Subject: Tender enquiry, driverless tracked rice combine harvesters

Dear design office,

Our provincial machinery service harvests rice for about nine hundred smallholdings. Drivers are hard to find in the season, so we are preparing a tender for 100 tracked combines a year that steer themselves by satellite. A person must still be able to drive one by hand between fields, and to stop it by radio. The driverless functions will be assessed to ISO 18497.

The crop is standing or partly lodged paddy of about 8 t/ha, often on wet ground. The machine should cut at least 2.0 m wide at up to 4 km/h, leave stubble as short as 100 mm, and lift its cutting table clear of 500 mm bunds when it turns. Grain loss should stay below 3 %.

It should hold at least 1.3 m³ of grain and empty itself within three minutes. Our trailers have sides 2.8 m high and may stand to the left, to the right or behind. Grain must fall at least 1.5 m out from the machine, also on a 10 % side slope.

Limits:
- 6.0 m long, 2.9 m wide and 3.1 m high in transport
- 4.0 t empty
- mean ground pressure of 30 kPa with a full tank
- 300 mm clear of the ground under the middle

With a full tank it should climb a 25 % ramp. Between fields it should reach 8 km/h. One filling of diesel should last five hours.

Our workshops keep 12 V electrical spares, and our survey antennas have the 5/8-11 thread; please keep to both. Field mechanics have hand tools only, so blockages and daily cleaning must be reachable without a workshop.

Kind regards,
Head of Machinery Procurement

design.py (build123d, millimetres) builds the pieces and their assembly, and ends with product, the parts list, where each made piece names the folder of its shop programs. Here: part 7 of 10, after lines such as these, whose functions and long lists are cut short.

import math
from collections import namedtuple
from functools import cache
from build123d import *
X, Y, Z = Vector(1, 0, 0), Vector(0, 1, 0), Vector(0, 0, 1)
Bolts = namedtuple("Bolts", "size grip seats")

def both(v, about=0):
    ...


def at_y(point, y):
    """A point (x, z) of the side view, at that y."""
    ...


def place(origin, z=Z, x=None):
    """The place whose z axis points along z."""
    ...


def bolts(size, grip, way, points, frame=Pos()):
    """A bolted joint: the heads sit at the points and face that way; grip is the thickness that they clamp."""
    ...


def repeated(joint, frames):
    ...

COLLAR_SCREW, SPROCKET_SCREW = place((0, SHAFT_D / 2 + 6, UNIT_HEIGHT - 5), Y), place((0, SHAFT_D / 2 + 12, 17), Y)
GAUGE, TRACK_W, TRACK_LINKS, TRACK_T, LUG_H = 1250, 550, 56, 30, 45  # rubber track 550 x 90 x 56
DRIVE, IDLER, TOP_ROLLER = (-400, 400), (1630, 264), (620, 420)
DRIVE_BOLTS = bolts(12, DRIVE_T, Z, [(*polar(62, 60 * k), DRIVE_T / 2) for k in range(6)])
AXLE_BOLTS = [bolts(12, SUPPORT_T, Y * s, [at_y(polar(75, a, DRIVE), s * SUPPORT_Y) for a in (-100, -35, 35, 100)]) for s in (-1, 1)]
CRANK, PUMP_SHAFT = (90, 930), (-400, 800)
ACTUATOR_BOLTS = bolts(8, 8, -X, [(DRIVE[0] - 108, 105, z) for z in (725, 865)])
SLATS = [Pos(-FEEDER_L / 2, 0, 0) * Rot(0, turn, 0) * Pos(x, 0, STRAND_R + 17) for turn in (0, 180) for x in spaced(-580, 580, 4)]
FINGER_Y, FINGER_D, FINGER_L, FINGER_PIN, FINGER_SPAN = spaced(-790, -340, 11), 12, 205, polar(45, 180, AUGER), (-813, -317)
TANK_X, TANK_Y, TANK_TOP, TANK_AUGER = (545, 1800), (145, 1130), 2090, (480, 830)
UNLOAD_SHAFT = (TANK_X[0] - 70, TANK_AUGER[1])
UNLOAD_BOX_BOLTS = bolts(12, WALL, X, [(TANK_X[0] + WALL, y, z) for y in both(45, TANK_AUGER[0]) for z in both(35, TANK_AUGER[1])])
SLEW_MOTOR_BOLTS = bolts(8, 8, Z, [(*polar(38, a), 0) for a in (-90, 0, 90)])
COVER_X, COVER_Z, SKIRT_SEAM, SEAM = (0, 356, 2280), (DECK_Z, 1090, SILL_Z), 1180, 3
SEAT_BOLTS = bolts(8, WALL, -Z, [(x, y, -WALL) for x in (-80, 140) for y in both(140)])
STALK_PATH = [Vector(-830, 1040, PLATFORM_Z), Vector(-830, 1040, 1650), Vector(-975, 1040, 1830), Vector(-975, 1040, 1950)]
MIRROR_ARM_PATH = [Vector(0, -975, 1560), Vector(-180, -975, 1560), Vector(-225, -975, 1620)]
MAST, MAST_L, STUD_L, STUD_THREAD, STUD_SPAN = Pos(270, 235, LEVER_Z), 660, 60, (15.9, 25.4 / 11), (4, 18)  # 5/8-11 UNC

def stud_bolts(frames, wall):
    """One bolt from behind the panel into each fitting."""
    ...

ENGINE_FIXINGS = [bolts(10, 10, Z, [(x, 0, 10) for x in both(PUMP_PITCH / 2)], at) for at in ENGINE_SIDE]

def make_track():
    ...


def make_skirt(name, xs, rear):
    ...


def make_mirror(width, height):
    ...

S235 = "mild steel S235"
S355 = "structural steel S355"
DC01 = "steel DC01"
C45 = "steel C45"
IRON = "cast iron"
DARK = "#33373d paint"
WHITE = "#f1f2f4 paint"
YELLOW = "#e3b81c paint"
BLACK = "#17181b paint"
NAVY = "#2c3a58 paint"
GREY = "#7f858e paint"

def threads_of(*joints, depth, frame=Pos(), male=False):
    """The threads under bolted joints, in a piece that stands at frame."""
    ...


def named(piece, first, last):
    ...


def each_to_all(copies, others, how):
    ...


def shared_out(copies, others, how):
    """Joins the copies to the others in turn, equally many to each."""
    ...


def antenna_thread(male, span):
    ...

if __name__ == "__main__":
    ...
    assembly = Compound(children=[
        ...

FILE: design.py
        Pos() * make_skirt("aft skirt", (SKIRT_SEAM + SEAM, COVER_X[2]), 152),  # Aft skirt-1
        Pos(STALK_PATH[-1]) * Rot(0, 0, -30) * make_mirror(170, 190),  # Right mirror-1
        place(MIRROR_ARM_PATH[2], MIRROR_ARM_PATH[2] - MIRROR_ARM_PATH[1], Y) * make_mirror(130, 70),  # Left mirror-1
        *[Pos(0, y, 0) * make_track() for y in both(GAUGE / 2)],  # Track
    ])

    product = {
        "name": "Driverless tracked rice combine harvester",
        "yearly": 100,
        "pieces": {
            "Main rail": {"folder": "main_rail", "material": S235, "finish": DARK},
            "Deck bearer": {"folder": "deck_bearer", "material": S235, "finish": DARK},
            "Deck sleeve": {"folder": "deck_sleeve", "material": S235, "finish": DARK},
            "Side rail": {"folder": "side_rail", "material": S235, "finish": DARK},
            "Arch": {"folder": "arch", "material": S355, "finish": DARK},
            "Track beam": {"folder": "track_beam", "material": S355, "finish": DARK},
            "Roller post": {"folder": "roller_post", "material": S235, "finish": DARK},
            "Stub axle": {"folder": "stub_axle", "material": "alloy steel 42CrMo4", "finish": DARK},
            "Axle support": {"folder": "axle_support", "material": S235, "finish": DARK},
            "Lift lug": {"folder": "lift_lug", "material": S235, "finish": DARK},
            "Slide guide": {"folder": "slide_guide", "material": S355, "finish": DARK},
            "Tension plate": {"folder": "tension_plate", "material": S235, "finish": DARK},
            "Outrigger": {"folder": "outrigger", "material": S235, "finish": DARK},
            "Platform post": {"folder": "platform_post", "material": S235, "finish": DARK},
            "Equipment tray": {"folder": "equipment_tray", "material": S235, "finish": DARK},
            "Footstep": {"folder": "footstep", "material": S235, "finish": DARK},
            "Platform": {"folder": "platform", "material": S235, "finish": DARK},
            "Fuel tray": {"folder": "fuel_tray", "material": S235, "finish": DARK},
            "Short post": {"folder": "short_post", "material": S235, "finish": DARK},
            "Jockey bracket": {"folder": "jockey_bracket", "material": S235, "finish": DARK},
            "Mirror stalk": {"folder": "mirror_stalk", "material": S235, "finish": DARK},
            "Idler slide": {"folder": "idler_slide", "material": S355, "finish": DARK},
            "Idler axle": {"folder": "idler_axle", "material": S355, "finish": DARK},
            "Jam nut": {"bought": "ISO4035 M16"},
            "Bolt M16x110": {"bought": "ISO4017 M16x110"},
            "Bolt M10x25": {"bought": "ISO4017 M10x25"},
            "Roller": {"folder": "roller", "material": IRON, "finish": DARK},
            "Idler": {"folder": "idler", "material": IRON, "finish": DARK},
            "Wheel bearing outer": {"bought": "ball bearing 6207-2RS 35 x 72 x 17", "grams": 190, "finish": "steel"},
            "Wheel bearing inner": {"bought": "ball bearing 6207-2RS 35 x 72 x 17", "grams": 100, "finish": "steel"},
            "Roller spacer": {"folder": "roller_spacer", "material": S235, "finish": "steel"},
            "Idler spacer": {"folder": "idler_spacer", "material": S235, "finish": "steel"},
            "Mud seal": {"bought": "multi-lip shaft seal 42 x 72 x 10 NBR", "grams": 45, "finish": "black rubber"},
            "Axle circlip": {"bought": "circlip DIN 471 35 x 1.5", "grams": 4, "finish": "blackened steel", "flexible": True, "material": "spring steel"},
            "Hub cap": {"bought": "sealing end cap 72 x 9 NBR", "grams": 40, "finish": "black rubber"},
            "Transaxle": {"bought": "transaxle: 45 cc hydrostatic pump and motor, three-range gearbox with 12 V shift actuator, steering clutches with their cylinders, spring-applied wet brakes, steering and brake-release valve with three 12 V 2 A coils, and speed pickups", "grams": 188000, "finish": GREY, "threads": threads_of(*AXLE_BOLTS, ACTUATOR_BOLTS, depth=20, frame=Pos(at_y(DRIVE, 0)))},
            "Half shaft": {"bought": "transaxle: 45 cc hydrostatic pump and motor, three-range gearbox with 12 V shift actuator, steering clutches with their cylinders, spring-applied wet brakes, steering and brake-release valve with three 12 V 2 A coils, and speed pickups", "grams": 9000, "finish": "steel", "threads": threads_of(DRIVE_BOLTS, depth=18)},
            "Transaxle input": {"bought": "transaxle: 45 cc hydrostatic pump and motor, three-range gearbox with 12 V shift actuator, steering clutches with their cylinders, spring-applied wet brakes, steering and brake-release valve with three 12 V 2 A coils, and speed pickups", "grams": 1000, "finish": "steel"},
            "Bolt M12x30": {"bought": "ISO4017 M12x30"},
            "Drive sprocket": {"folder": "drive_sprocket", "material": "wear steel 450 HB", "finish": DARK},
            "Bolt M12x45": {"bought": "ISO4017 M12x45"},
            "Battery": {"bought": "lead-acid starter battery 12 V 95 Ah, JIS D31, with terminal covers", "grams": 22000, "finish": "black plastic"},
            "Battery strap": {"folder": "battery_strap", "material": S235, "finish": "zinc steel"},
            "Bolt M6x16": {"bought": "ISO4017 M6x16"},
            "Oil tank": {"bought": "hydraulic reservoir 21 l with return filter, filled", "grams": 26000, "finish": BLACK},
            "Valve block": {"bought": "four-section open-centre solenoid valve block 12 V 2 A, 160 bar, with relief, throttles, pilot checks and a 35 bar reducing section", "grams": 11000, "finish": GREY},
            "Fuse box": {"bought": "fuse box 12 V 100 A with isolator and stop relay", "grams": 700, "finish": "black plastic"},
            "Grommet": {"bought": "rubber grommet 50 x 3, EPDM", "grams": 12, "finish": "black rubber", "material": "rubber EPDM"},
            "Key": {"bought": "parallel key DIN 6885 A 8 x 7 x 28", "grams": 11, "finish": "steel"},
            "Set screw": {"bought": "ISO4026 M8x12"},
            "Engine mount": {"bought": "sleeved anti-vibration mount 60 x 40", "grams": 350, "finish": "blackened steel"},
            "Engine": {"bought": "four-cylinder turbo diesel engine 74 kW at 2400 rpm with fan, 12 V starter, 90 A alternator, 40 mm stub shaft and SAE A pump drive", "grams": 357000, "finish": GREY, "threads": threads_of(*ENGINE_FIXINGS, depth=20, frame=Pos(at_y(CRANK, 0)))},
            "Crankshaft": {"bought": "four-cylinder turbo diesel engine 74 kW at 2400 rpm with fan, 12 V starter, 90 A alternator, 40 mm stub shaft and SAE A pump drive", "grams": 3000, "finish": "steel"},
            "Key 12x56": {"bought": "parallel key DIN 6885 A 12 x 8 x 56", "grams": 39, "finish": "steel"},
            "Crank pulley 170x3B": {"folder": "crank_pulley_170x3b", "material": IRON, "finish": YELLOW},
            "Hydraulic pump": {"bought": "gear pump 12 cc, 160 bar, SAE A flange", "grams": 3400, "finish": BLACK},
            "Silencer": {"bought": "lagged spark-arresting exhaust silencer 140 x 300 with heat shield, inlet and stack", "grams": 12000, "finish": "blackened steel"},
            "Bolt M10x130": {"bought": "ISO4017 M10x130"},
            "Nut M10": {"bought": "ISO7040 M10"},
            "Radiator": {"bought": "radiator with cowl, filled", "grams": 42000, "finish": BLACK},
            "Speed actuator": {"bought": "swash plate actuator: 12 V stepper, 10:1 reducer and CAN controller", "grams": 3600, "finish": BLACK},
            "Nut bar": {"folder": "nut_bar", "material": S355, "finish": DARK},
            "Jockey pulley 1B": {"bought": "jockey pulley SPB 125, one groove, on sealed ball bearings, hub 52 long, bore 12", "grams": 1000, "finish": "zinc steel"},
            "Jockey spindle 1B": {"bought": "jockey pulley SPB 125, one groove, on sealed ball bearings, hub 52 long, bore 12", "grams": 130, "finish": "steel"},
            "Jockey pulley 3B": {"bought": "jockey pulley SPB 125, three grooves, on sealed ball bearings, bore 12", "grams": 2900, "finish": "zinc steel"},
            "Jockey spindle 3B": {"bought": "jockey pulley SPB 125, three grooves, on sealed ball bearings, bore 12", "grams": 384, "finish": "steel"},
            "Flat jockey pulley": {"bought": "flat jockey pulley 125 x 40 on sealed ball bearings, hub 55 long, bore 12", "grams": 1100, "finish": "zinc steel"},
            "Flat jockey spindle": {"bought": "flat jockey pulley 125 x 40 on sealed ball bearings, hub 55 long, bore 12", "grams": 240, "finish": "steel"},
            "Clutch jockey pulley": {"bought": "flat jockey pulley 170 x 64 on sealed ball bearings, bore 12", "grams": 2400, "finish": "zinc steel"},
            "Clutch jockey spindle": {"bought": "flat jockey pulley 170 x 64 on sealed ball bearings, bore 12", "grams": 384, "finish": "steel"},
            "Bolt M12x80": {"bought": "ISO4017 M12x80"},
            "Travel belt": {"bought": "banded raw-edge V-belt 2 x XPB 1600", "grams": 650, "finish": "black rubber", "material": "rubber CR"},
            "Belt guard": {"folder": "belt_guard", "material": DC01, "finish": DARK},
            "Left thresher wall": {"folder": "left_thresher_wall", "material": S235, "finish": DARK},
            "Bearing pad": {"folder": "bearing_pad", "material": S235, "finish": DARK},
            "Front wall": {"folder": "front_wall", "material": S235, "finish": DARK},
            "Rear wall": {"folder": "rear_wall", "material": S235, "finish": DARK},
            "Straw slide": {"folder": "straw_slide", "material": S235, "finish": DARK},
            "Pivot plate": {"folder": "pivot_plate", "material": S355, "finish": DARK},
            "Inlet roof": {"folder": "inlet_roof", "material": S235, "finish": DARK},
            "Stop strip": {"folder": "stop_strip", "material": S235, "finish": DARK},
            "Bulkhead": {"folder": "bulkhead", "material": S235, "finish": DARK},
            "Inlet ramp": {"folder": "inlet_ramp", "material": S235, "finish": DARK},
            "Side deflector": {"folder": "side_deflector", "material": S235, "finish": DARK},
            "Sieve seal": {"folder": "sieve_seal", "material": "rubber", "finish": "black rubber"},
            "Fan hood": {"folder": "fan_hood", "material": S235, "finish": DARK},
            "Fan shutter": {"folder": "fan_shutter", "material": S235, "finish": DARK},
            "Trough door": {"folder": "trough_door", "material": S235, "finish": DARK},
            "Fan scroll": {"folder": "fan_scroll", "material": S235, "finish": DARK},
            "Grain trough": {"folder": "grain_trough", "material": S235, "finish": DARK},
            "Tailings trough": {"folder": "tailings_trough", "material": S235, "finish": DARK},
            "Feed pan": {"folder": "feed_pan", "material": S235, "finish": DARK},
            "Right thresher wall": {"folder": "right_thresher_wall", "material": S235, "finish": DARK},
            "Clutch post": {"folder": "clutch_post", "material": S355, "finish": DARK},
            "Clutch stud": {"folder": "clutch_stud", "material": S355, "finish": DARK},
            "Concave ledge": {"folder": "concave_ledge", "material": S235, "finish": DARK},
            "Wall rib": {"folder": "wall_rib", "material": S235, "finish": DARK},
            "Cover post": {"folder": "cover_post", "material": S235, "finish": DARK},
            "Clinch nut": {"bought": "CLINCH M6"},
            "Hand knob": {"bought": "star knob DIN 6336 25, M6 x 12 stud", "grams": 9, "finish": "black plastic", "threads": threads_of(bolts(6, 0, Z, [(0, 0, 0)]), depth=12, male=True)},
            "Pan seal": {"bought": "self-adhesive EPDM foam strip 20 x 15", "grams": 35, "finish": "black rubber", "material": "foam"},
            "Fan core": {"folder": "fan_core", "material": S235, "finish": GREY},
            "Fan spider": {"folder": "fan_spider", "material": S235, "finish": GREY},
            "Fan blade": {"folder": "fan_blade", "material": S235, "finish": GREY},
            "Fan shaft": {"folder": "fan_shaft", "material": C45, "finish": "steel"},
            "Spring pin 8x40": {"bought": "spring pin ISO 8752 8 x 40", "grams": 10, "finish": "blackened steel"},
            "Return chute": {"folder": "return_chute", "material": S235, "finish": "zinc steel"},
            "Bearing housing": {"bought": "flange bearing unit SBLF206, sealed, self-aligning", "grams": 480, "finish": DARK},
            "Bearing insert": {"bought": "flange bearing unit SBLF206, sealed, self-aligning", "grams": 160, "finish": "steel", "threads": threads_of(Bolts(6, -1, [COLLAR_SCREW]), depth=7)},
            "Collar screw": {"bought": "ISO4026 M6x6"},
            "Cross auger shaft": {"folder": "cross_auger_shaft", "material": S355, "finish": GREY},
            "Flight 140": {"bought": "sectional auger flight 140 x 30 x 148 x 3, right hand, one turn", "grams": 450, "finish": GREY, "material": S235},
            "Elbow": {"folder": "elbow", "material": "aluminium A356", "finish": WHITE},
            "Mitre case": {"bought": "auger mitre gearbox 1:1, flange mounted, keyed hollow shafts 30", "grams": 3500, "finish": WHITE},
            "Mitre gear": {"bought": "auger mitre gearbox 1:1, flange mounted, keyed hollow shafts 30", "grams": 650, "finish": "steel"},
            "Bolt M6x20": {"bought": "ISO4017 M6x20"},
            "Grain riser shaft": {"folder": "grain_riser_shaft", "material": S355, "finish": GREY},
            "Grain riser tube": {"folder": "grain_riser_tube", "material": S235, "finish": WHITE},
            "Riser flange": {"folder": "riser_flange", "material": S235, "finish": WHITE},
            "Riser floor": {"folder": "riser_floor", "material": S235, "finish": WHITE},
            "Riser hood": {"folder": "riser_hood", "material": S235, "finish": WHITE},
            "Riser seal": {"folder": "riser_seal", "material": "rubber", "finish": "black rubber"},
            "Rethresher beater": {"folder": "rethresher_beater", "material": S355, "finish": GREY},
            "Bolt M8x25": {"bought": "ISO4017 M8x25"},
            "Bolt M10x30": {"bought": "ISO4017 M10x30"},
            "Bolt M10x40": {"bought": "ISO4017 M10x40"},
            "Tailings riser shaft": {"folder": "tailings_riser_shaft", "material": S355, "finish": GREY},
            "Tailings riser tube": {"folder": "tailings_riser_tube", "material": S235, "finish": WHITE},
            "Bolt M8x16": {"bought": "ISO4017 M8x16"},
            "Sieve side": {"folder": "sieve_side", "material": S235, "finish": GREY},
            "Grain pan": {"folder": "grain_pan", "material": DC01, "finish": GREY},
            "Chaffer fin": {"folder": "chaffer_fin", "material": DC01, "finish": GREY},
            "Grain sieve": {"folder": "grain_sieve", "material": DC01, "finish": GREY},
            "Sieve ring": {"folder": "sieve_ring", "material": S355, "finish": GREY},
            "Sieve bearing outer": {"bought": "ball bearing 6015-2RS 75 x 115 x 20", "grams": 426, "finish": "steel"},
            "Sieve bearing inner": {"bought": "ball bearing 6015-2RS 75 x 115 x 20", "grams": 213, "finish": "steel"},
            "Eccentric": {"folder": "eccentric", "material": C45, "finish": "steel"},
            "Guide plate": {"folder": "guide_plate", "material": "acetal (POM)", "finish": "white plastic"},
            "Washer M6": {"bought": "large plain washer ISO 7093, size 6", "grams": 3, "finish": "zinc steel"},
            "Guide stud": {"folder": "guide_stud", "material": C45, "finish": "zinc steel"},
            "Sieve shaft": {"folder": "sieve_shaft", "material": C45, "finish": "steel"},
            "Spring pin 8x70": {"bought": "spring pin ISO 8752 8 x 70", "grams": 17, "finish": "blackened steel"},
            "Concave": {"folder": "concave", "material": S355, "finish": DARK},
            "Rub bar": {"folder": "rub_bar", "material": S355, "finish": DARK},
            "Concave rib": {"folder": "concave_rib", "material": S235, "finish": DARK},
            "Rotor tube": {"folder": "rotor_tube", "material": S355, "finish": DARK},
            "Rotor nose": {"folder": "rotor_nose", "material": S355, "finish": DARK},
            "Rotor tail": {"folder": "rotor_tail", "material": S355, "finish": DARK},
            "Rotor disc": {"folder": "rotor_disc", "material": S235, "finish": DARK},
            "Feed cone": {"folder": "feed_cone", "material": DC01, "finish": DARK},
            "Cone flight": {"folder": "cone_flight", "material": DC01, "finish": DARK},
            "Peg bar": {"folder": "peg_bar", "material": S355, "finish": DARK},
            "Peg": {"folder": "peg", "material": C45, "finish": DARK},
            "Rotor gearbox": {"bought": "bevel gearbox 2.15:1, 55 kW, oil bath, keyed hollow output 40", "grams": 24000, "finish": GREY},
            "Rotor gearbox input": {"bought": "bevel gearbox 2.15:1, 55 kW, oil bath, keyed hollow output 40", "grams": 2900, "finish": "steel"},
            "Rotor gearbox output": {"bought": "bevel gearbox 2.15:1, 55 kW, oil bath, keyed hollow output 40", "grams": 1400, "finish": "steel"},
            "Clutch arm": {"folder": "clutch_arm", "material": S235, "finish": DARK},
            "Clutch hub": {"folder": "clutch_hub", "material": S355, "finish": DARK},
            "Clutch ram barrel": {"bought": "single-acting hydraulic pull cylinder 25/14 x 70, spring return", "grams": 900, "finish": BLACK},
            "Clutch ram rod": {"bought": "single-acting hydraulic pull cylinder 25/14 x 70, spring return", "grams": 350, "finish": "chrome"},
            "Pin circlip": {"bought": "circlip DIN 471 20 x 1.2", "grams": 1.5, "finish": "blackened steel", "flexible": True, "material": "spring steel"},
            "Key 8x56": {"bought": "parallel key DIN 6885 A 8 x 7 x 56", "grams": 23, "finish": "steel"},
            "Pulley 280x3B": {"folder": "pulley_280x3b", "material": IRON, "finish": YELLOW},
            "Threshing belt": {"bought": "banded raw-edge V-belt 3 x XPB 1510", "grams": 900, "finish": "black rubber", "material": "rubber CR"},
            "Lift ram barrel": {"bought": "single-acting hydraulic cylinder 50/30 x 230, 160 bar, with position sensor and hose-burst valve", "grams": 3600, "finish": BLACK},
            "Lift ram rod": {"bought": "single-acting hydraulic cylinder 50/30 x 230, 160 bar, with position sensor and hose-burst valve", "grams": 2300, "finish": "chrome"},
            "Ram pin 80": {"folder": "ram_pin_80", "material": "alloy steel 42CrMo4", "finish": "zinc steel"},
            "Feeder floor": {"folder": "feeder_floor", "material": S235, "finish": YELLOW},
            "Feeder side": {"folder": "feeder_side", "material": S235, "finish": YELLOW},
            "Feeder doubler": {"folder": "feeder_doubler", "material": S355, "finish": YELLOW},
            "Ram stop": {"folder": "ram_stop", "material": S355, "finish": YELLOW},
            "Feeder roof": {"folder": "feeder_roof", "material": S235, "finish": YELLOW},
            "Feeder flange": {"folder": "feeder_flange", "material": S355, "finish": YELLOW},
            "Feeder gusset": {"folder": "feeder_gusset", "material": S235, "finish": YELLOW},
            "Feeder beam": {"folder": "feeder_beam", "material": S235, "finish": YELLOW},
            "Ram lug": {"folder": "ram_lug", "material": S235, "finish": YELLOW},
            "Pivot ring": {"folder": "pivot_ring", "material": S355, "finish": YELLOW},
            "Pivot bush": {"folder": "pivot_bush", "material": "phosphor bronze", "finish": "bronze"},
            "Grease nipple": {"bought": "grease nipple DIN 71412 A M6", "grams": 3, "finish": "zinc steel", "threads": threads_of(Bolts(6, 0, [Pos()]), depth=5.5, male=True)},
            "Trunnion": {"folder": "trunnion", "material": C45, "finish": "zinc steel"},
            "Feeder drum shaft": {"folder": "feeder_drum_shaft", "material": S355, "finish": DARK},
            "Feeder drum disc": {"folder": "feeder_drum_disc", "material": S235, "finish": DARK},
            "Feeder drum tube": {"folder": "feeder_drum_tube", "material": S235, "finish": DARK},
            "Sprocket 27T": {"bought": "sprocket ISO 606 10B-1, 27 teeth, bore 30 with keyway and M8 hole", "grams": 1220, "finish": "blackened steel", "threads": threads_of(Bolts(8, 0, [SPROCKET_SCREW]), depth=12)},
            "Feeder shaft": {"folder": "feeder_shaft", "material": C45, "finish": "steel"},
            "Feeder chain": {"bought": "conveyor roller chain ISO 606 10B-1, 196 links, 8 tapped attachments", "grams": 3100, "finish": "blackened steel", "threads": threads_of(repeated(bolts(6, 3, Z, [(2, 0, 3)]), SLATS), depth=15)},
            "Slat": {"folder": "slat", "material": S235, "finish": "zinc steel"},
            "Feeder lid": {"folder": "feeder_lid", "material": S235, "finish": YELLOW},
            "Header trough": {"folder": "header_trough", "material": S235, "finish": YELLOW},
            "Cutter bar": {"folder": "cutter_bar", "material": S355, "finish": YELLOW},
            "Lower header beam": {"folder": "lower_header_beam", "material": S235, "finish": YELLOW},
            "Floor rib": {"folder": "floor_rib", "material": S235, "finish": YELLOW},
            "Middle plate": {"folder": "middle_plate", "material": S235, "finish": YELLOW},
            "Header wall": {"folder": "header_wall", "material": S235, "finish": YELLOW},

            "Upper header beam": {"folder": "upper_header_beam", "material": S235, "finish": YELLOW},
            "Pivot ear": {"folder": "pivot_ear", "material": S235, "finish": YELLOW},
            "Divider": {"folder": "divider", "material": S235, "finish": YELLOW},
            "Wall stud": {"folder": "wall_stud", "material": S355, "finish": YELLOW},
            "Bell bracket": {"folder": "bell_bracket", "material": S235, "finish": YELLOW},
            "Bell post": {"folder": "bell_post", "material": S355, "finish": YELLOW},
            "Guard": {"bought": "forged double knife guard, 76.2 pitch", "grams": 480, "finish": BLACK},
            "Knife back": {"folder": "knife_back", "material": S355, "finish": BLACK},
            "Knife head": {"folder": "knife_head", "material": S355, "finish": BLACK},
            "Knife section": {"folder": "knife_section", "material": C45, "finish": "steel"},
            "Rivet": {"bought": "RIVET 5x8.5"},
            "Bell crank": {"folder": "bell_crank", "material": S355, "finish": BLACK},
            "Bush": {"folder": "bush", "material": "acetal (POM)", "finish": "black plastic"},
            "Knife roller": {"bought": "stud-type needle track roller 20 x 13, M12 stud", "grams": 42, "finish": "steel", "threads": [{"male": True, "d": 12, "pitch": 1.75, "from": [0, 0, 0], "to": [0, 0, 14]}]},
            "Post circlip": {"bought": "circlip DIN 471 30 x 1.5", "grams": 3, "finish": "blackened steel", "flexible": True, "material": "spring steel"},
            "Auger stub": {"folder": "auger_stub", "material": S355, "finish": DARK},
            "Drive disc": {"folder": "drive_disc", "material": S235, "finish": DARK},
            "Auger drum": {"folder": "auger_drum", "material": S235, "finish": DARK},
            "Drum cover": {"folder": "drum_cover", "material": S235, "finish": DARK},
            "Right flight": {"folder": "right_flight", "material": DC01, "finish": DARK},
            "Left flight": {"folder": "left_flight", "material": DC01, "finish": DARK},
            "Finger pin": {"folder": "finger_pin", "material": S355, "finish": "steel"},
            "Finger hub": {"folder": "finger_hub", "material": IRON, "finish": IRON, "threads": [{"male": False, "d": FINGER_D, "pitch": 1.75, "from": [29, 0, 0], "to": [16, 0, 0]}]},
            "Crank web": {"folder": "crank_web", "material": S355, "finish": "steel"},
            "Plain stub": {"folder": "plain_stub", "material": S355, "finish": "steel"},
            "Drum cap": {"folder": "drum_cap", "material": S235, "finish": DARK},
            "Finger guide": {"bought": "snap-in auger finger guide 12, nylon", "grams": 3, "finish": "white plastic", "material": "PA6"},
            "Finger": {"folder": "finger", "material": C45, "finish": "zinc steel", "threads": [{"male": True, "d": FINGER_D, "pitch": 1.75, "from": [0, 0, 17], "to": [0, 0, 32]}]},
            "Crank anchor": {"folder": "crank_anchor", "material": C45, "finish": "zinc steel"},
            "Sprocket 21T": {"bought": "sprocket ISO 606 10B-1, 21 teeth, bore 30 with keyway and M8 hole", "grams": 830, "finish": "blackened steel", "threads": threads_of(Bolts(8, 0, [SPROCKET_SCREW]), depth=12)},
            "Countershaft": {"folder": "countershaft", "material": C45, "finish": "steel"},
            "Knife crank": {"folder": "knife_crank", "material": C45, "finish": "zinc steel"},
            "Ball spacer": {"folder": "ball_spacer", "material": S355, "finish": "zinc steel"},
            "Pitman": {"folder": "pitman", "material": C45, "finish": "zinc steel"},
            "Rod end": {"bought": "rod end ISO 12240-4 K, female M16", "grams": 150, "finish": "zinc steel", "threads": [{"male": False, "d": 16, "pitch": 2, "from": [64, 0, 0], "to": [34, 0, 0]}]},
            "Rod end ball": {"bought": "rod end ISO 12240-4 K, female M16", "grams": 50, "finish": "steel"},
            "Bolt M16x45": {"bought": "ISO4017 M16x45"},
            "Sprocket 15T": {"bought": "sprocket ISO 606 10B-1, 15 teeth, bore 30 with keyway and M8 hole", "grams": 520, "finish": "blackened steel", "threads": threads_of(Bolts(8, 0, [SPROCKET_SCREW]), depth=12)},
            "Sprocket 42T": {"bought": "sprocket ISO 606 10B-1, 42 teeth, bore 30 with keyway and M8 hole", "grams": 2670, "finish": "blackened steel", "threads": threads_of(Bolts(8, 0, [SPROCKET_SCREW]), depth=12)},
            "Arm tube": {"folder": "arm_tube", "material": S235, "finish": BLACK},
            "Left reel arm": {"folder": "left_reel_arm", "material": S235, "finish": BLACK},
            "Right reel arm": {"folder": "right_reel_arm", "material": S235, "finish": BLACK},
            "Left pivot pin": {"folder": "left_pivot_pin", "material": C45, "finish": YELLOW},
            "Right pivot pin": {"folder": "right_pivot_pin", "material": C45, "finish": "zinc steel"},
            "Idler hub": {"folder": "idler_hub", "material": S355, "finish": "blackened steel"},
            "Plate wheel 30T": {"bought": "weld-on plate sprocket ISO 606 10B-1, 30 teeth", "grams": 1000, "finish": "blackened steel", "material": S355},
            "Plate wheel 17T": {"bought": "weld-on plate sprocket ISO 606 10B-1, 17 teeth", "grams": 200, "finish": "blackened steel", "material": S355},
            "Idler bearing outer": {"bought": "ball bearing 6205-2RS 25 x 52 x 15", "grams": 86, "finish": "steel"},
            "Idler bearing inner": {"bought": "ball bearing 6205-2RS 25 x 52 x 15", "grams": 43, "finish": "steel"},
            "Idler circlip": {"bought": "circlip DIN 471 25 x 1.2", "grams": 2, "finish": "blackened steel", "flexible": True, "material": "spring steel"},
            "Reel tube": {"folder": "reel_tube", "material": S235, "finish": BLACK},
            "Left reel stub": {"folder": "left_reel_stub", "material": S355, "finish": BLACK},
            "Right reel stub": {"folder": "right_reel_stub", "material": S355, "finish": BLACK},
            "Spider": {"folder": "spider", "material": S235, "finish": BLACK},
            "Tine bar": {"folder": "tine_bar", "material": S235, "finish": BLACK},
            "Bar crank": {"folder": "bar_crank", "material": S235, "finish": BLACK},
            "Crank pin": {"folder": "crank_pin", "material": S355, "finish": BLACK},
            "Tine": {"folder": "tine", "material": "spring steel", "finish": "blackened steel"},
            "Bolt M8x45": {"bought": "ISO4017 M8x45"},
            "Nut M8": {"bought": "ISO7040 M8"},
            "Bar plug": {"bought": "ribbed plug for tube 30 x 2.5, EPDM", "grams": 3, "finish": "black rubber", "material": "rubber EPDM"},
            "Eccentric spider": {"folder": "eccentric_spider", "material": S235, "finish": BLACK},
            "Reel eccentric": {"folder": "reel_eccentric", "material": "acetal (POM)", "finish": "black plastic"},
            "Washer M10": {"bought": "large plain washer ISO 7093, size 10", "grams": 12, "finish": "zinc steel"},
            "Bolt M10x65": {"bought": "ISO4017 M10x65"},
            "Reel ram barrel": {"bought": "single-acting hydraulic cylinder 32/20 x 270, 160 bar, with position sensor and hose-burst valve", "grams": 2600, "finish": BLACK},
            "Reel ram rod": {"bought": "single-acting hydraulic cylinder 32/20 x 270, 160 bar, with position sensor and hose-burst valve", "grams": 1150, "finish": "chrome"},
            "Auger chain": {"bought": "roller chain ISO 606 10B-1, 80 links", "grams": 1180, "finish": "blackened steel"},
            "Jockey spacer": {"folder": "jockey_spacer", "material": S235, "finish": "zinc steel"},
            "Bolt M12x130": {"bought": "ISO4017 M12x130"},
            "Idler chain": {"bought": "roller chain ISO 606 10B-1, 86 links", "grams": 1270, "finish": "blackened steel"},
            "Reel chain": {"bought": "roller chain ISO 606 10B-1, 144 links", "grams": 2120, "finish": "blackened steel"},
            "Chain guard": {"folder": "chain_guard", "material": DC01, "finish": "#55585f paint"},
            "Cover screw": {"bought": "ISO7380 M8x16", "finish": "zinc steel"},
            "Pitman guard": {"folder": "pitman_guard", "material": DC01, "finish": YELLOW},
            "Reel guard": {"folder": "reel_guard", "material": DC01, "finish": "#55585f paint"},
            "Header chain": {"bought": "roller chain ISO 606 10B-1, 216 links", "grams": 3190, "finish": "blackened steel"},
            "Pulley 200x3B": {"folder": "pulley_200x3b", "material": IRON, "finish": YELLOW},
            "Rotor belt": {"bought": "banded raw-edge V-belt 3 x XPB 2075", "grams": 1245, "finish": "black rubber", "material": "rubber CR"},
            "Tailings belt": {"bought": "raw-edge V-belt XPB 1720", "grams": 345, "finish": "black rubber", "material": "rubber CR"},
            "Pulley 224x1B": {"folder": "pulley_224x1b", "material": IRON, "finish": YELLOW},
            "Pulley 112x1B": {"folder": "pulley_112x1b", "material": IRON, "finish": YELLOW},
            "Pulley 125x2B": {"folder": "pulley_125x2b", "material": IRON, "finish": YELLOW},
            "Pulley 280x2B": {"folder": "pulley_280x2b", "material": IRON, "finish": YELLOW},
            "Feeder belt": {"bought": "banded raw-edge V-belt 2 x XPB 1390", "grams": 555, "finish": "black rubber", "material": "rubber CR"},
            "Grain belt": {"bought": "raw-edge V-belt XPB 1565", "grams": 310, "finish": "black rubber", "material": "rubber CR"},
            "Sieve belt": {"bought": "raw-edge V-belt XPB 1920", "grams": 385, "finish": "black rubber", "material": "rubber CR"},
            "Feeder cover": {"folder": "feeder_cover", "material": DC01, "finish": YELLOW},
            "Thresher lid": {"folder": "thresher_lid", "material": S235, "finish": WHITE},
            "Lid end": {"folder": "lid_end", "material": S235, "finish": WHITE},
            "Lid rail": {"folder": "lid_rail", "material": S235, "finish": WHITE},
            "Lid rib": {"folder": "lid_rib", "material": S235, "finish": WHITE},
            "Rest post": {"folder": "rest_post", "material": S235, "finish": WHITE},
            "Cradle": {"folder": "cradle", "material": S235, "finish": WHITE},
            "Cradle pad": {"folder": "cradle_pad", "material": "rubber", "finish": "black rubber"},
            "Lid vane": {"folder": "lid_vane", "material": S235, "finish": "zinc steel"},
            "Tank floor": {"folder": "tank_floor", "material": S235, "finish": WHITE},
            "Tank door": {"folder": "tank_door", "material": S235, "finish": WHITE},
            "Tank front": {"folder": "tank_front", "material": S235, "finish": WHITE},
            "Tank back": {"folder": "tank_back", "material": S235, "finish": WHITE},
            "Auger roof": {"folder": "auger_roof", "material": S235, "finish": WHITE},
            "Tank foot": {"folder": "tank_foot", "material": S235, "finish": WHITE},
            "Tank beam": {"folder": "tank_beam", "material": S235, "finish": WHITE},
            "Tank left side": {"folder": "tank_left_side", "material": S235, "finish": WHITE},
            "Tank roof": {"folder": "tank_roof", "material": S235, "finish": WHITE},
            "Outlet tube": {"folder": "outlet_tube", "material": S235, "finish": WHITE},
            "Tube flange": {"folder": "tube_flange", "material": S235, "finish": WHITE},
            "Column foot": {"folder": "column_foot", "material": S235, "finish": WHITE},
            "Tapped bar": {"folder": "tapped_bar", "material": S235, "finish": DARK},
            "Antenna stud": {"folder": "antenna_stud", "material": S235, "finish": WHITE, "threads": antenna_thread(True, STUD_SPAN)},
            "Camera arm": {"folder": "camera_arm", "material": S235, "finish": WHITE},
            "Rear node": {"bought": "CAN output node 12 V with 30 A H-bridge and lamp outputs", "grams": 800, "finish": "white plastic"},
            "Unloading gearbox": {"bought": "bevel gearbox 3:1, 8 kW, with 12 V input clutch, keyed hollow output 30", "grams": 11000, "finish": GREY, "threads": threads_of(UNLOAD_BOX_BOLTS, depth=32, frame=Pos(at_y(UNLOAD_SHAFT, TANK_AUGER[0])))},
            "Unloading gearbox input": {"bought": "bevel gearbox 3:1, 8 kW, with 12 V input clutch, keyed hollow output 30", "grams": 2650, "finish": "steel"},
            "Unloading gearbox output": {"bought": "bevel gearbox 3:1, 8 kW, with 12 V input clutch, keyed hollow output 30", "grams": 950, "finish": "steel"},
            "Tank auger shaft": {"folder": "tank_auger_shaft", "material": S355, "finish": GREY},
            "Flight 180": {"bought": "sectional auger flight 180 x 30 x 175 x 3, right hand, one turn", "grams": 810, "finish": GREY, "material": S235},
            "Tank lid": {"folder": "tank_lid", "material": DC01, "finish": WHITE},
            "Unloading belt": {"bought": "raw-edge V-belt XPB 1450", "grams": 290, "finish": "black rubber", "material": "rubber CR"},
            "Upright auger shaft": {"folder": "upright_auger_shaft", "material": S355, "finish": GREY},
            "Upright tube": {"folder": "upright_tube", "material": S235, "finish": WHITE},
            "Slew shelf": {"folder": "slew_shelf", "material": S235, "finish": WHITE},
            "Bolt M10x90": {"bought": "ISO4017 M10x90"},
            "Slew motor": {"bought": "DC motor 12 V 150 W with self-locking worm gear and encoder, 8 rpm, 100 N m", "grams": 5200, "finish": BLACK, "threads": threads_of(SLEW_MOTOR_BOLTS, depth=20)},
            "Slew motor shaft": {"bought": "DC motor 12 V 150 W with self-locking worm gear and encoder, 8 rpm, 100 N m", "grams": 900, "finish": "steel"},
            "Slew pinion": {"folder": "slew_pinion", "material": C45, "finish": "blackened steel"},
            "Turret tube": {"folder": "turret_tube", "material": S235, "finish": WHITE},
            "Ram shelf": {"folder": "ram_shelf", "material": S355, "finish": WHITE},
            "Foot lug": {"folder": "foot_lug", "material": S235, "finish": WHITE},
            "Ring gear": {"folder": "ring_gear", "material": "alloy steel 42CrMo4", "finish": WHITE},
            "Swivel inner": {"bought": "flanged ball-bearing swivel joint DN200, sealed", "grams": 3200, "finish": WHITE},
            "Swivel outer": {"bought": "flanged ball-bearing swivel joint DN200, sealed", "grams": 3400, "finish": WHITE},
            "Pinion guard": {"folder": "pinion_guard", "material": S235, "finish": WHITE},
            "Keyed stub": {"folder": "keyed_stub", "material": S355, "finish": GREY},
            "Boom tube": {"folder": "boom_tube", "material": S235, "finish": WHITE},
            "Root flange": {"folder": "root_flange", "material": S355, "finish": WHITE},
            "Lever web": {"folder": "lever_web", "material": S355, "finish": WHITE},
            "Lever lug": {"folder": "lever_lug", "material": S355, "finish": WHITE},
            "Boom auger shaft": {"folder": "boom_auger_shaft", "material": S355, "finish": GREY},
            "Hanger": {"folder": "hanger", "material": S235, "finish": WHITE},
            "Spout auger shaft": {"folder": "spout_auger_shaft", "material": S355, "finish": GREY},
            "Spout auger flighting": {"bought": "cold-rolled auger flighting 180 x 42.4 x 180 x 3, right hand, 1800 long", "grams": 7700, "finish": GREY, "material": S235},
            "Spout tube": {"folder": "spout_tube", "material": S235, "finish": WHITE},
            "Spout back": {"folder": "spout_back", "material": S235, "finish": WHITE},
            "Spout": {"folder": "spout", "material": S235, "finish": WHITE},
            "Spout front": {"folder": "spout_front", "material": S235, "finish": WHITE},
            "Boom band": {"bought": "self-adhesive rubber chafing strip 90 x 3", "grams": 200, "finish": "black rubber", "material": "rubber EPDM"},
            "Boom ram barrel": {"bought": "single-acting hydraulic cylinder 40/20 x 200, 160 bar, with position sensor and hose-burst valve", "grams": 2400, "finish": BLACK},
            "Boom ram rod": {"bought": "single-acting hydraulic cylinder 40/20 x 200, 160 bar, with position sensor and hose-burst valve", "grams": 1200, "finish": "chrome"},
            "Spout lamp": {"bought": "LED work lamp 12 V 27 W with camera", "grams": 700, "finish": "white plastic", "threads": threads_of(stud_bolts([Pos()], 0), depth=16)},
            "Bonnet": {"folder": "bonnet", "material": S235, "finish": NAVY},
            "Side console": {"folder": "side_console", "material": S235, "finish": NAVY},
            "Seat bearer": {"folder": "seat_bearer", "material": S235, "finish": NAVY},
            "Antenna mast": {"folder": "antenna_mast", "material": S235, "finish": WHITE},
            "Lead grommet": {"bought": "rubber grommet 9 x 5.5 for 2 mm sheet", "grams": 1, "finish": "black rubber", "material": "rubber EPDM"},
            "Seat": {"bought": "vinyl operator's seat on slide rails", "grams": 11000, "finish": "black plastic", "threads": threads_of(SEAT_BOLTS, depth=16)},
            "Lever": {"bought": "hand lever with Hall sensor, CAN, 12 V", "grams": 450, "finish": "black plastic", "threads": threads_of(stud_bolts([Pos()], 0), depth=16)},
            "Air cleaner": {"bought": "dry air cleaner 6 m3/min with stack", "grams": 3800, "finish": "black plastic"},
            "Pre-cleaner": {"bought": "cyclone pre-cleaner 72 with clamp", "grams": 900, "finish": "#d5d7da plastic"},
            "Engine screen": {"folder": "engine_screen", "material": S235, "finish": NAVY},
            "Chaff mesh": {"bought": "framed radiator screen 760 x 650, woven steel wire mesh of 1.4 aperture", "grams": 2950, "finish": NAVY, "material": S235},
            "Service door": {"folder": "service_door", "material": S235, "finish": NAVY},
            "Bonnet plug": {"bought": "rubber blanking grommet 80 for 2 mm sheet", "grams": 30, "finish": "black rubber", "material": "rubber EPDM"},
            "Console": {"folder": "console", "material": S235, "finish": WHITE},
            "Console cheek": {"folder": "console_cheek", "material": S235, "finish": WHITE},
            "Handrail": {"folder": "handrail", "material": S235, "finish": WHITE},
            "Stop button": {"bought": "emergency stop button 40, two normally closed contacts 10 A", "grams": 150, "finish": "#c0281e plastic", "threads": threads_of(stud_bolts([Pos()], 0), depth=16)},
            "Display": {"bought": "8 inch CAN display 12 V 8 W", "grams": 900, "finish": "white plastic", "threads": threads_of(stud_bolts([Pos()], 0), depth=16)},
            "Joystick": {"bought": "steering and header joystick, CAN, 12 V", "grams": 550, "finish": "black plastic", "threads": threads_of(stud_bolts([Pos()], 0), depth=16)},
            "Electrics panel": {"folder": "electrics_panel", "material": DC01, "finish": WHITE},
            "Standoff": {"bought": "STANDOFF M3x10"},
            "Valve board": {"folder": "valve_board", "material": "FR4", "finish": "green"},
            "Board screw": {"bought": "ISO7045 M3x6"},
            "Board cover": {"folder": "board_cover", "material": "PA12", "finish": "black plastic"},
            "Navigation computer": {"bought": "ARM navigation computer with two CAN ports, 9 to 36 V 15 W", "grams": 1300, "finish": GREY},
            "Gyro": {"bought": "six-axis inertial unit, CAN, 12 V 1 W", "grams": 180, "finish": GREY},
            "Receiver": {"bought": "two-antenna RTK receiver with 4G modem, 433 MHz stop radio and its hand-held sender, 12 V 6 W", "grams": 750, "finish": GREY},
            "Strut foot": {"folder": "strut_foot", "material": S235, "finish": WHITE},
            "Strut": {"folder": "strut", "material": S235, "finish": WHITE},
            "Strut stay": {"folder": "strut_stay", "material": S235, "finish": WHITE},
            "Canopy bar": {"folder": "canopy_bar", "material": S235, "finish": WHITE},
            "Canopy": {"folder": "canopy", "material": "ASA", "finish": "white plastic"},
            "Antenna": {"bought": "RTK survey antenna 152, 5/8-11 mount", "grams": 400, "finish": "white plastic", "threads": antenna_thread(False, (0, 20))},
            "Rear camera": {"bought": "rear camera and obstacle radar, CAN, 12 V 6 W", "grams": 600, "finish": "white plastic", "threads": threads_of(stud_bolts([Pos()], 0), depth=16)},
            "Fuel tank": {"folder": "fuel_tank", "material": "HDPE", "finish": "black plastic"},
            "Filler cap": {"bought": "vented push-in filler cap 45 with pickup, NBR", "grams": 90, "finish": "black rubber", "material": "rubber NBR"},
            "Fuel strap": {"folder": "fuel_strap", "material": S235, "finish": "zinc steel"},
            "Straw hood": {"folder": "straw_hood", "material": DC01, "finish": WHITE},
            "Upper cheek": {"folder": "upper_cheek", "material": DC01, "finish": WHITE},
            "Tail lamp": {"bought": "LED reversing lamp 12 V 18 W", "grams": 450, "finish": "black plastic", "threads": threads_of(stud_bolts([Pos()], 0), depth=16)},
            "Lower cheek": {"folder": "lower_cheek", "material": DC01, "finish": YELLOW},
            "Straw chute": {"folder": "straw_chute", "material": S235, "finish": GREY},
            "Chute vane": {"folder": "chute_vane", "material": S235, "finish": GREY},
            "Front hood": {"folder": "front_hood", "material": DC01, "finish": WHITE},
            "Hood face": {"folder": "hood_face", "material": DC01, "finish": WHITE},
            "Front cover": {"folder": "front_cover", "material": DC01, "finish": WHITE},
            "Mirror arm": {"folder": "mirror_arm", "material": S235, "finish": WHITE},
            "Side lamp": {"bought": "LED marker and indicator lamp 12 V 3 W", "grams": 160, "finish": "#d9553c plastic", "threads": threads_of(stud_bolts([Pos()], 0), depth=16)},
            "Latch tongue": {"folder": "latch_tongue", "material": S235, "finish": "zinc steel"},
            "Lock knob": {"bought": "star knob DIN 6336 50, M8 x 16 stud", "grams": 35, "finish": "black plastic", "threads": threads_of(bolts(8, 0, Z, [(0, 0, 0)]), depth=16, male=True)},
            "Side cover": {"folder": "side_cover", "material": DC01, "finish": WHITE},
            "Fore skirt": {"folder": "fore_skirt", "material": DC01, "finish": YELLOW},
            "Aft skirt": {"folder": "aft_skirt", "material": DC01, "finish": YELLOW},
            "Right mirror": {"bought": "clamp-on mirror 170 x 190", "grams": 600, "finish": "#d5d7da plastic"},
            "Left mirror": {"bought": "clamp-on mirror 130 x 70", "grams": 250, "finish": "white plastic"},
            "Track": {"bought": "rubber track 550 x 90 x 56 with steel cords and cores", "grams": 175000, "finish": "black rubber", "material": "rubber NR"},
        },
        "bodies": {
            "frame": ["Main rail-1"],
            "header": [*named("Deck sleeve", 19, 22), *named("Short post", 1, 3), *named("Jockey bracket", 8, 10), *named("Bolt M10x25", 23, 26),
                *named("Bolt M10x25", 31, 60), *named("Bolt M6x16", 14, 16), *named("Bolt M6x16", 41, 60), "Key-8", "Set screw-8", *named("Nut M10", 19, 26),
                *named("Nut bar", 2, 8), *named("Flat jockey spindle", 2, 4), *named("Bolt M12x80", 2, 5), "Bolt M12x80-9", *named("Bearing pad", 7, 8),
                *named("Cover post", 15, 20), *named("Clinch nut", 9, 12), *named("Clinch nut", 68, 69), *named("Clinch nut", 114, 116), *named("Hand knob", 17, 18),
                *named("Bearing housing", 10, 11), *named("Bearing housing", 14, 16), "Bearing housing-20", *named("Bolt M10x30", 7, 14), *named("Bolt M8x16", 9, 14),
                *named("Pin circlip", 5, 7), "Ram pin 80-2", "Feeder floor-1", *named("Feeder side", 1, 2), *named("Feeder doubler", 1, 2), *named("Ram stop", 1, 2),
                "Feeder roof-1", *named("Feeder flange", 1, 2), *named("Feeder gusset", 1, 4), "Feeder beam-1", *named("Ram lug", 1, 2), *named("Pivot ring", 1, 2),
                *named("Pivot bush", 1, 2), *named("Grease nipple", 1, 2), *named("Feeder chain", 1, 2), *named("Slat", 1, 8), "Feeder lid-1", "Header trough-1",
                "Cutter bar-1", "Lower header beam-1", *named("Floor rib", 1, 5), "Middle plate-1", *named("Header wall", 1, 2), "Upper header beam-1",
                *named("Pivot ear", 1, 2), *named("Divider", 1, 2), *named("Wall stud", 1, 2), "Bell bracket-1", "Bell post-1", *named("Guard", 1, 14), "Post circlip-1",
                "Finger pin-1", *named("Crank web", 1, 2), "Plain stub-1", "Crank anchor-1", "Left pivot pin-1", "Right pivot pin-1", *named("Idler bearing inner", 1, 2),
                "Idler circlip-1", "Auger chain-1", *named("Jockey spacer", 4, 5), *named("Bolt M12x130", 1, 2), "Idler chain-1", "Chain guard-1",
                *named("Cover screw", 1, 3), *named("Cover screw", 6, 8), "Pitman guard-1", "Header chain-1", "Feeder cover-1", "Keyed stub-2"],
            "pitman": [*named("Jam nut", 3, 4), "Pitman-1", *named("Rod end", 1, 2)],
            "roller 1": ["Roller-1", *named("Wheel bearing outer", 1, 2), "Mud seal-1", "Hub cap-1"],
            "roller 2": ["Roller-2", *named("Wheel bearing outer", 3, 4), "Mud seal-2", "Hub cap-2"],
            "roller 3": ["Roller-3", *named("Wheel bearing outer", 5, 6), "Mud seal-3", "Hub cap-3"],
            "roller 4": ["Roller-4", *named("Wheel bearing outer", 7, 8), "Mud seal-4", "Hub cap-4"],
            "roller 5": ["Roller-5", *named("Wheel bearing outer", 9, 10), "Mud seal-5", "Hub cap-5"],
            "roller 6": ["Roller-6", *named("Wheel bearing outer", 11, 12), "Mud seal-6", "Hub cap-6"],
            "roller 7": ["Roller-7", *named("Wheel bearing outer", 13, 14), "Mud seal-7", "Hub cap-7"],
            "roller 8": ["Roller-8", *named("Wheel bearing outer", 15, 16), "Mud seal-8", "Hub cap-8"],
            "roller 9": ["Roller-9", *named("Wheel bearing outer", 17, 18), "Mud seal-9", "Hub cap-9"],
            "roller 10": ["Roller-10", *named("Wheel bearing outer", 19, 20), "Mud seal-10", "Hub cap-10"],
            "roller 11": ["Roller-11", *named("Wheel bearing outer", 21, 22), "Mud seal-11", "Hub cap-11"],
            "roller 12": ["Roller-12", *named("Wheel bearing outer", 23, 24), "Mud seal-12", "Hub cap-12"],
            "roller 13": ["Roller-13", *named("Wheel bearing outer", 25, 26), "Mud seal-13", "Hub cap-13"],
            "roller 14": ["Roller-14", *named("Wheel bearing outer", 27, 28), "Mud seal-14", "Hub cap-14"],
            "roller 15": ["Roller-15", *named("Wheel bearing outer", 29, 30), "Mud seal-15", "Hub cap-15"],
            "roller 16": ["Roller-16", *named("Wheel bearing outer", 31, 32), "Mud seal-16", "Hub cap-16"],
            "left idler": ["Idler-1", *named("Wheel bearing outer", 33, 34), "Mud seal-17", "Hub cap-17"],
            "right idler": ["Idler-2", *named("Wheel bearing outer", 35, 36), "Mud seal-18", "Hub cap-18"],
            "left sprocket": ["Half shaft-1", "Drive sprocket-1", *named("Bolt M12x45", 1, 6)],
            "right sprocket": ["Half shaft-2", "Drive sprocket-2", *named("Bolt M12x45", 7, 12)],
            "transaxle input": ["Transaxle input-1", "Set screw-1", "Key 12x56-4", "Crank pulley 170x3B-3"],
            "header auger": [*named("Bolt M6x16", 11, 13), *named("Bolt M6x16", 100, 106), *named("Key", 12, 13), *named("Set screw", 12, 13),
                *named("Clinch nut", 70, 73), "Bearing insert-14", "Collar screw-14", *named("Bush", 2, 3), "Auger stub-1", *named("Drive disc", 1, 2), "Auger drum-1",
                "Drum cover-1", *named("Right flight", 1, 6), "Left flight-1", *named("Drum cap", 1, 2), *named("Finger guide", 1, 11), "Sprocket 15T-3",
                "Sprocket 42T-1"],
            "sieve": [*named("Bolt M6x16", 96, 99), *named("Clinch nut", 64, 67), *named("Clinch nut", 110, 113), *named("Bolt M6x20", 21, 24), *named("Sieve side", 1, 2),
                "Grain pan-1", *named("Chaffer fin", 1, 24), "Grain sieve-1", *named("Sieve ring", 1, 2), *named("Sieve bearing outer", 1, 2), *named("Guide plate", 1, 2),
                *named("Washer M6", 1, 4)],
            "grain auger": ["Key-2", "Key-18", "Key-20", "Set screw-16", "Set screw-20", "Bearing insert-5", "Collar screw-5", "Cross auger shaft-1",
                *named("Flight 140", 1, 5), "Mitre gear-1", "Pulley 224x1B-1", "Pulley 224x1B-4"],
            "grain riser": ["Key-3", "Bearing insert-3", "Collar screw-3", *named("Flight 140", 11, 17), "Mitre gear-2", "Grain riser shaft-1"],
            "tailings auger": ["Key-4", "Key-19", "Key-21", "Set screw-17", "Set screw-21", "Bearing insert-6", "Collar screw-6", "Cross auger shaft-2",
                *named("Flight 140", 6, 10), "Mitre gear-3", "Pulley 224x1B-5", "Pulley 112x1B-2"],
            "tailings riser": ["Key-5", "Bearing insert-4", "Collar screw-4", *named("Flight 140", 18, 20), "Mitre gear-4", *named("Rethresher beater", 1, 2),
                "Tailings riser shaft-1"],
            "feeder shaft": [*named("Key", 6, 7), "Key-15", *named("Set screw", 6, 7), "Set screw-15", "Set screw-18", *named("Bearing insert", 12, 13),
                *named("Collar screw", 12, 13), "Key 8x56-4", *named("Sprocket 27T", 1, 2), "Feeder shaft-1", "Sprocket 15T-2", "Pulley 280x2B-1"],
            "countershaft": [*named("Key", 9, 11), *named("Set screw", 9, 11), *named("Bearing insert", 15, 16), "Bearing insert-20", *named("Collar screw", 15, 16),
                "Collar screw-20", "Sprocket 21T-1", "Countershaft-1", "Knife crank-1", "Ball spacer-1", "Rod end ball-1", "Bolt M16x45-1", "Sprocket 15T-1"],
            "reel": ["Key-14", "Set screw-14", *named("Bearing insert", 17, 18), *named("Collar screw", 17, 18), *named("Bush", 6, 15), "Sprocket 42T-2", "Reel tube-1",
                "Left reel stub-1", "Right reel stub-1", *named("Spider", 1, 2)],
            "fan": ["Key-16", "Set screw-5", "Set screw-19", "Fan core-1", *named("Fan spider", 1, 2), *named("Fan blade", 1, 4), "Fan shaft-1",
                *named("Spring pin 8x40", 1, 2), *named("Bearing insert", 1, 2), *named("Collar screw", 1, 2), *named("Key 8x56", 1, 2), "Pulley 280x3B-1",
                "Pulley 200x3B-1", "Pulley 112x1B-1"],
            "rotor input": ["Key-17", "Rotor gearbox input-1", "Key 8x56-3", "Post circlip-2", "Pulley 200x3B-2", "Pulley 125x2B-1"],
            "sieve crank": ["Key-22", "Set screw-22", *named("Bearing insert", 7, 8), *named("Collar screw", 7, 8), *named("Sieve bearing inner", 1, 2),
                *named("Eccentric", 1, 2), "Sieve shaft-1", *named("Spring pin 8x70", 1, 2), "Pulley 224x1B-2"],
            "unloading input": ["Key-23", "Set screw-23", "Pulley 224x1B-3", "Unloading gearbox input-1"],
            "tank auger": [*named("Key", 24, 25), "Mitre gear-5", "Unloading gearbox output-1", "Tank auger shaft-1", *named("Flight 180", 1, 8)],
            "upright auger": [*named("Key", 26, 27), *named("Mitre gear", 6, 7), *named("Flight 180", 9, 15), "Upright auger shaft-1"],
            "slew pinion": ["Key-28", "Set screw-2", "Slew motor shaft-1", "Slew pinion-1"],
            "hinge auger": [*named("Key", 29, 30), *named("Mitre gear", 8, 9), "Flight 180-16", "Keyed stub-1"],
            "boom auger": ["Key-1", "Spring pin 8x40-8", "Bearing insert-19", "Collar screw-19", "Mitre gear-10", "Plain stub-2", *named("Flight 180", 17, 25),
                "Boom auger shaft-1", "Spout auger shaft-1", "Spout auger flighting-1"],
            "crankshaft": [*named("Set screw", 3, 4), "Crankshaft-1", *named("Key 12x56", 1, 2), *named("Crank pulley 170x3B", 1, 2)],
            "rotor": [*named("Bolt M12x45", 13, 30), "Key 12x56-3", *named("Nut bar", 15, 32), "Bearing insert-9", "Collar screw-9", "Rotor tube-1", "Rotor nose-1",
                "Rotor tail-1", *named("Rotor disc", 1, 3), "Feed cone-1", *named("Cone flight", 1, 2), *named("Peg bar", 1, 6), *named("Peg", 1, 60),
                "Rotor gearbox output-1"],
            "reel arms": [*named("Nut M10", 27, 30), *named("Cover post", 21, 22), *named("Bearing housing", 17, 18), *named("Bolt M10x30", 15, 16),
                *named("Pin circlip", 8, 9), *named("Wall stud", 3, 4), *named("Bush", 4, 5), "Arm tube-1", "Left reel arm-1", "Right reel arm-1", "Reel eccentric-1",
                *named("Washer M10", 1, 2), *named("Bolt M10x65", 1, 2), "Reel chain-1", *named("Cover screw", 4, 5), "Reel guard-1"],
            "boom": [*named("Nut M10", 37, 38), "Bearing housing-19", "Elbow-5", "Mitre case-5", *named("Bolt M6x20", 17, 20), *named("Bolt M8x25", 21, 24),
                *named("Bolt M8x25", 38, 41), *named("Bolt M10x30", 17, 18), "Bolt M8x16-33", "Pin circlip-11", "Ram pin 80-4", "Bush-16", *named("Bolt M8x45", 36, 39),
                *named("Nut M8", 50, 53), *named("Tube flange", 3, 4), "Swivel inner-2", "Boom tube-1", "Root flange-1", "Lever web-1", *named("Lever lug", 1, 2),
                "Hanger-1", "Spout tube-1", "Spout back-1", "Spout-1", "Spout front-1", "Boom band-1", "Spout lamp-1"],
            "turret": ["Elbow-4", "Mitre case-4", *named("Bolt M6x20", 13, 16), *named("Bolt M8x25", 17, 20), *named("Bolt M8x25", 30, 37), "Pin circlip-10",
                "Ram pin 80-3", "Tube flange-2", "Turret tube-1", "Ram shelf-1", *named("Foot lug", 1, 2), "Ring gear-1", "Swivel inner-1", "Swivel outer-2"],
            "travel jockey": ["Jockey pulley 3B-1"],
            "threshing jockey": ["Clutch jockey pulley-1"],
            "idler jockey": ["Flat jockey pulley-4"],
            "header jockey": ["Flat jockey pulley-2"],
            "rotor jockey": ["Jockey pulley 3B-2"],
            "tailings jockey": ["Jockey pulley 1B-3"],
            "clutch": ["Clutch jockey spindle-1", "Bolt M12x80-1", "Clutch stud-2", "Clutch arm-1", "Clutch hub-1", "Pin circlip-1"],
            "tine bar 1": ["Spring pin 8x40-3", "Tine bar-1", "Bar crank-1", "Crank pin-1", *named("Tine", 1, 7), *named("Bolt M8x45", 1, 7), *named("Nut M8", 1, 7),
                *named("Bar plug", 1, 2)],
            "tine bar 2": ["Spring pin 8x40-4", "Tine bar-2", "Bar crank-2", "Crank pin-2", *named("Tine", 8, 14), *named("Bolt M8x45", 8, 14), *named("Nut M8", 8, 14),
                *named("Bar plug", 3, 4)],
            "tine bar 3": ["Spring pin 8x40-5", "Tine bar-3", "Bar crank-3", "Crank pin-3", *named("Tine", 15, 21), *named("Bolt M8x45", 15, 21), *named("Nut M8", 15, 21),
                *named("Bar plug", 5, 6)],
            "tine bar 4": ["Spring pin 8x40-6", "Tine bar-4", "Bar crank-4", "Crank pin-4", *named("Tine", 22, 28), *named("Bolt M8x45", 22, 28), *named("Nut M8", 22, 28),
                *named("Bar plug", 7, 8)],
            "tine bar 5": ["Spring pin 8x40-7", "Tine bar-5", "Bar crank-5", "Crank pin-5", *named("Tine", 29, 35), *named("Bolt M8x45", 29, 35), *named("Nut M8", 29, 35),
                *named("Bar plug", 9, 10)],
            "feeder drum": [*named("Bearing insert", 10, 11), *named("Collar screw", 10, 11), "Feeder drum shaft-1", *named("Feeder drum disc", 1, 2),
                "Feeder drum tube-1"],
            "clutch ram barrel": ["Clutch ram barrel-1"],
            "clutch ram rod": ["Clutch ram rod-1"],
            "lift ram barrel": ["Lift ram barrel-1"],
            "lift ram rod": ["Lift ram rod-1"],
            "knife": ["Knife back-1", "Knife head-1", *named("Knife section", 1, 27), *named("Rivet", 1, 54)],
            "bell crank": ["Bell crank-1", "Bush-1", "Knife roller-1", "Ball spacer-2", "Rod end ball-2", "Bolt M16x45-2"],
            "finger 1": ["Finger hub-1", "Finger-1"],
            "finger 2": ["Finger hub-2", "Finger-2"],
            "finger 3": ["Finger hub-3", "Finger-3"],
            "finger 4": ["Finger hub-4", "Finger-4"],
            "finger 5": ["Finger hub-5", "Finger-5"],
            "finger 6": ["Finger hub-6", "Finger-6"],
            "finger 7": ["Finger hub-7", "Finger-7"],
            "finger 8": ["Finger hub-8", "Finger-8"],
            "finger 9": ["Finger hub-9", "Finger-9"],
            "finger 10": ["Finger hub-10", "Finger-10"],
            "finger 11": ["Finger hub-11", "Finger-11"],
            "reel idler": ["Idler hub-1", "Plate wheel 30T-1", "Plate wheel 17T-1", *named("Idler bearing outer", 1, 2)],
            "eccentric spider": ["Eccentric spider-1"],
            "left reel ram barrel": ["Reel ram barrel-1"],
            "right reel ram barrel": ["Reel ram barrel-2"],
            "left reel ram rod": ["Reel ram rod-1"],
            "right reel ram rod": ["Reel ram rod-2"],
            "auger jockey": ["Flat jockey pulley-3"],
            "feeder jockey": ["Flat jockey pulley-1"],
            "grain jockey": ["Jockey pulley 1B-2"],
            "sieve jockey": ["Jockey pulley 1B-4"],
            "unloading jockey": ["Jockey pulley 1B-1"],
            "boom ram barrel": ["Boom ram barrel-1"],
            "boom ram rod": ["Boom ram rod-1"],
        },
        # Welds are MIG fillets, stitched on sheet; those round sleeves are dressed flush.
        # Screws in tapped holes and all set screws go in with thread-locking compound, which is not listed as a join
        "joins": [
            *each_to_all(named("Deck bearer", 1, 6), named("Main rail", 1, 2), "weld"),
            *shared_out([*named("Deck sleeve", 1, 2), "Deck sleeve-5", *named("Deck sleeve", 3, 4), "Deck sleeve-6"], named("Deck bearer", 1, 2), "weld"),
            *shared_out([*named("Deck sleeve", 7, 8), *named("Deck sleeve", 13, 14), *named("Deck sleeve", 9, 10), *named("Deck sleeve", 15, 16), *named("Deck sleeve", 11, 12)], named("Deck bearer", 2, 6), "weld"),
            *each_to_all(named("Side rail", 1, 2), named("Deck bearer", 1, 6), "weld"),
            *each_to_all(named("Arch", 1, 4), named("Main rail", 1, 2), "weld"),
            *each_to_all(named("Track beam", 1, 2), named("Arch", 1, 4), "weld"),
            *shared_out(named("Roller post", 1, 2), named("Track beam", 1, 2), "weld"),
            *shared_out([*named("Stub axle", 1, 7), *named("Stub axle", 9, 15)], named("Track beam", 1, 2), "weld"),
            *shared_out(["Stub axle-8", "Stub axle-16"], named("Roller post", 1, 2), "weld"),
            *shared_out(named("Axle support", 1, 2), named("Track beam", 1, 2), "weld"),
            *each_to_all(named("Lift lug", 1, 2), ["Main rail-1"], "weld"),
            *shared_out(named("Slide guide", 1, 2), named("Track beam", 1, 2), "weld"),
            *shared_out(named("Bearing pad", 9, 10), named("Slide guide", 1, 2), "weld"),
            *shared_out(named("Tension plate", 1, 2), named("Slide guide", 1, 2), "weld"),
            *each_to_all(named("Outrigger", 1, 2), ["Deck bearer-1"], "weld"),
            *shared_out(["Platform post-1", "Platform post-3", "Platform post-2", "Platform post-4"], named("Outrigger", 1, 2), "weld"),
            *each_to_all(["Equipment tray-1"], named("Outrigger", 1, 2), "weld"),
            ["Footstep-1", "Outrigger-2", "weld"],
            *each_to_all(named("Stop strip", 3, 4), ["Equipment tray-1"], "weld"),
            *each_to_all(["Platform-1"], named("Platform post", 1, 4), "weld"),
            *each_to_all(["Fuel tray-1"], ["Deck bearer-6", "Side rail-2"], "weld"),
            *shared_out(named("Short post", 4, 5), named("Deck bearer", 1, 2), "weld"),
            *shared_out(named("Jockey bracket", 1, 2), named("Short post", 4, 5), "weld"),
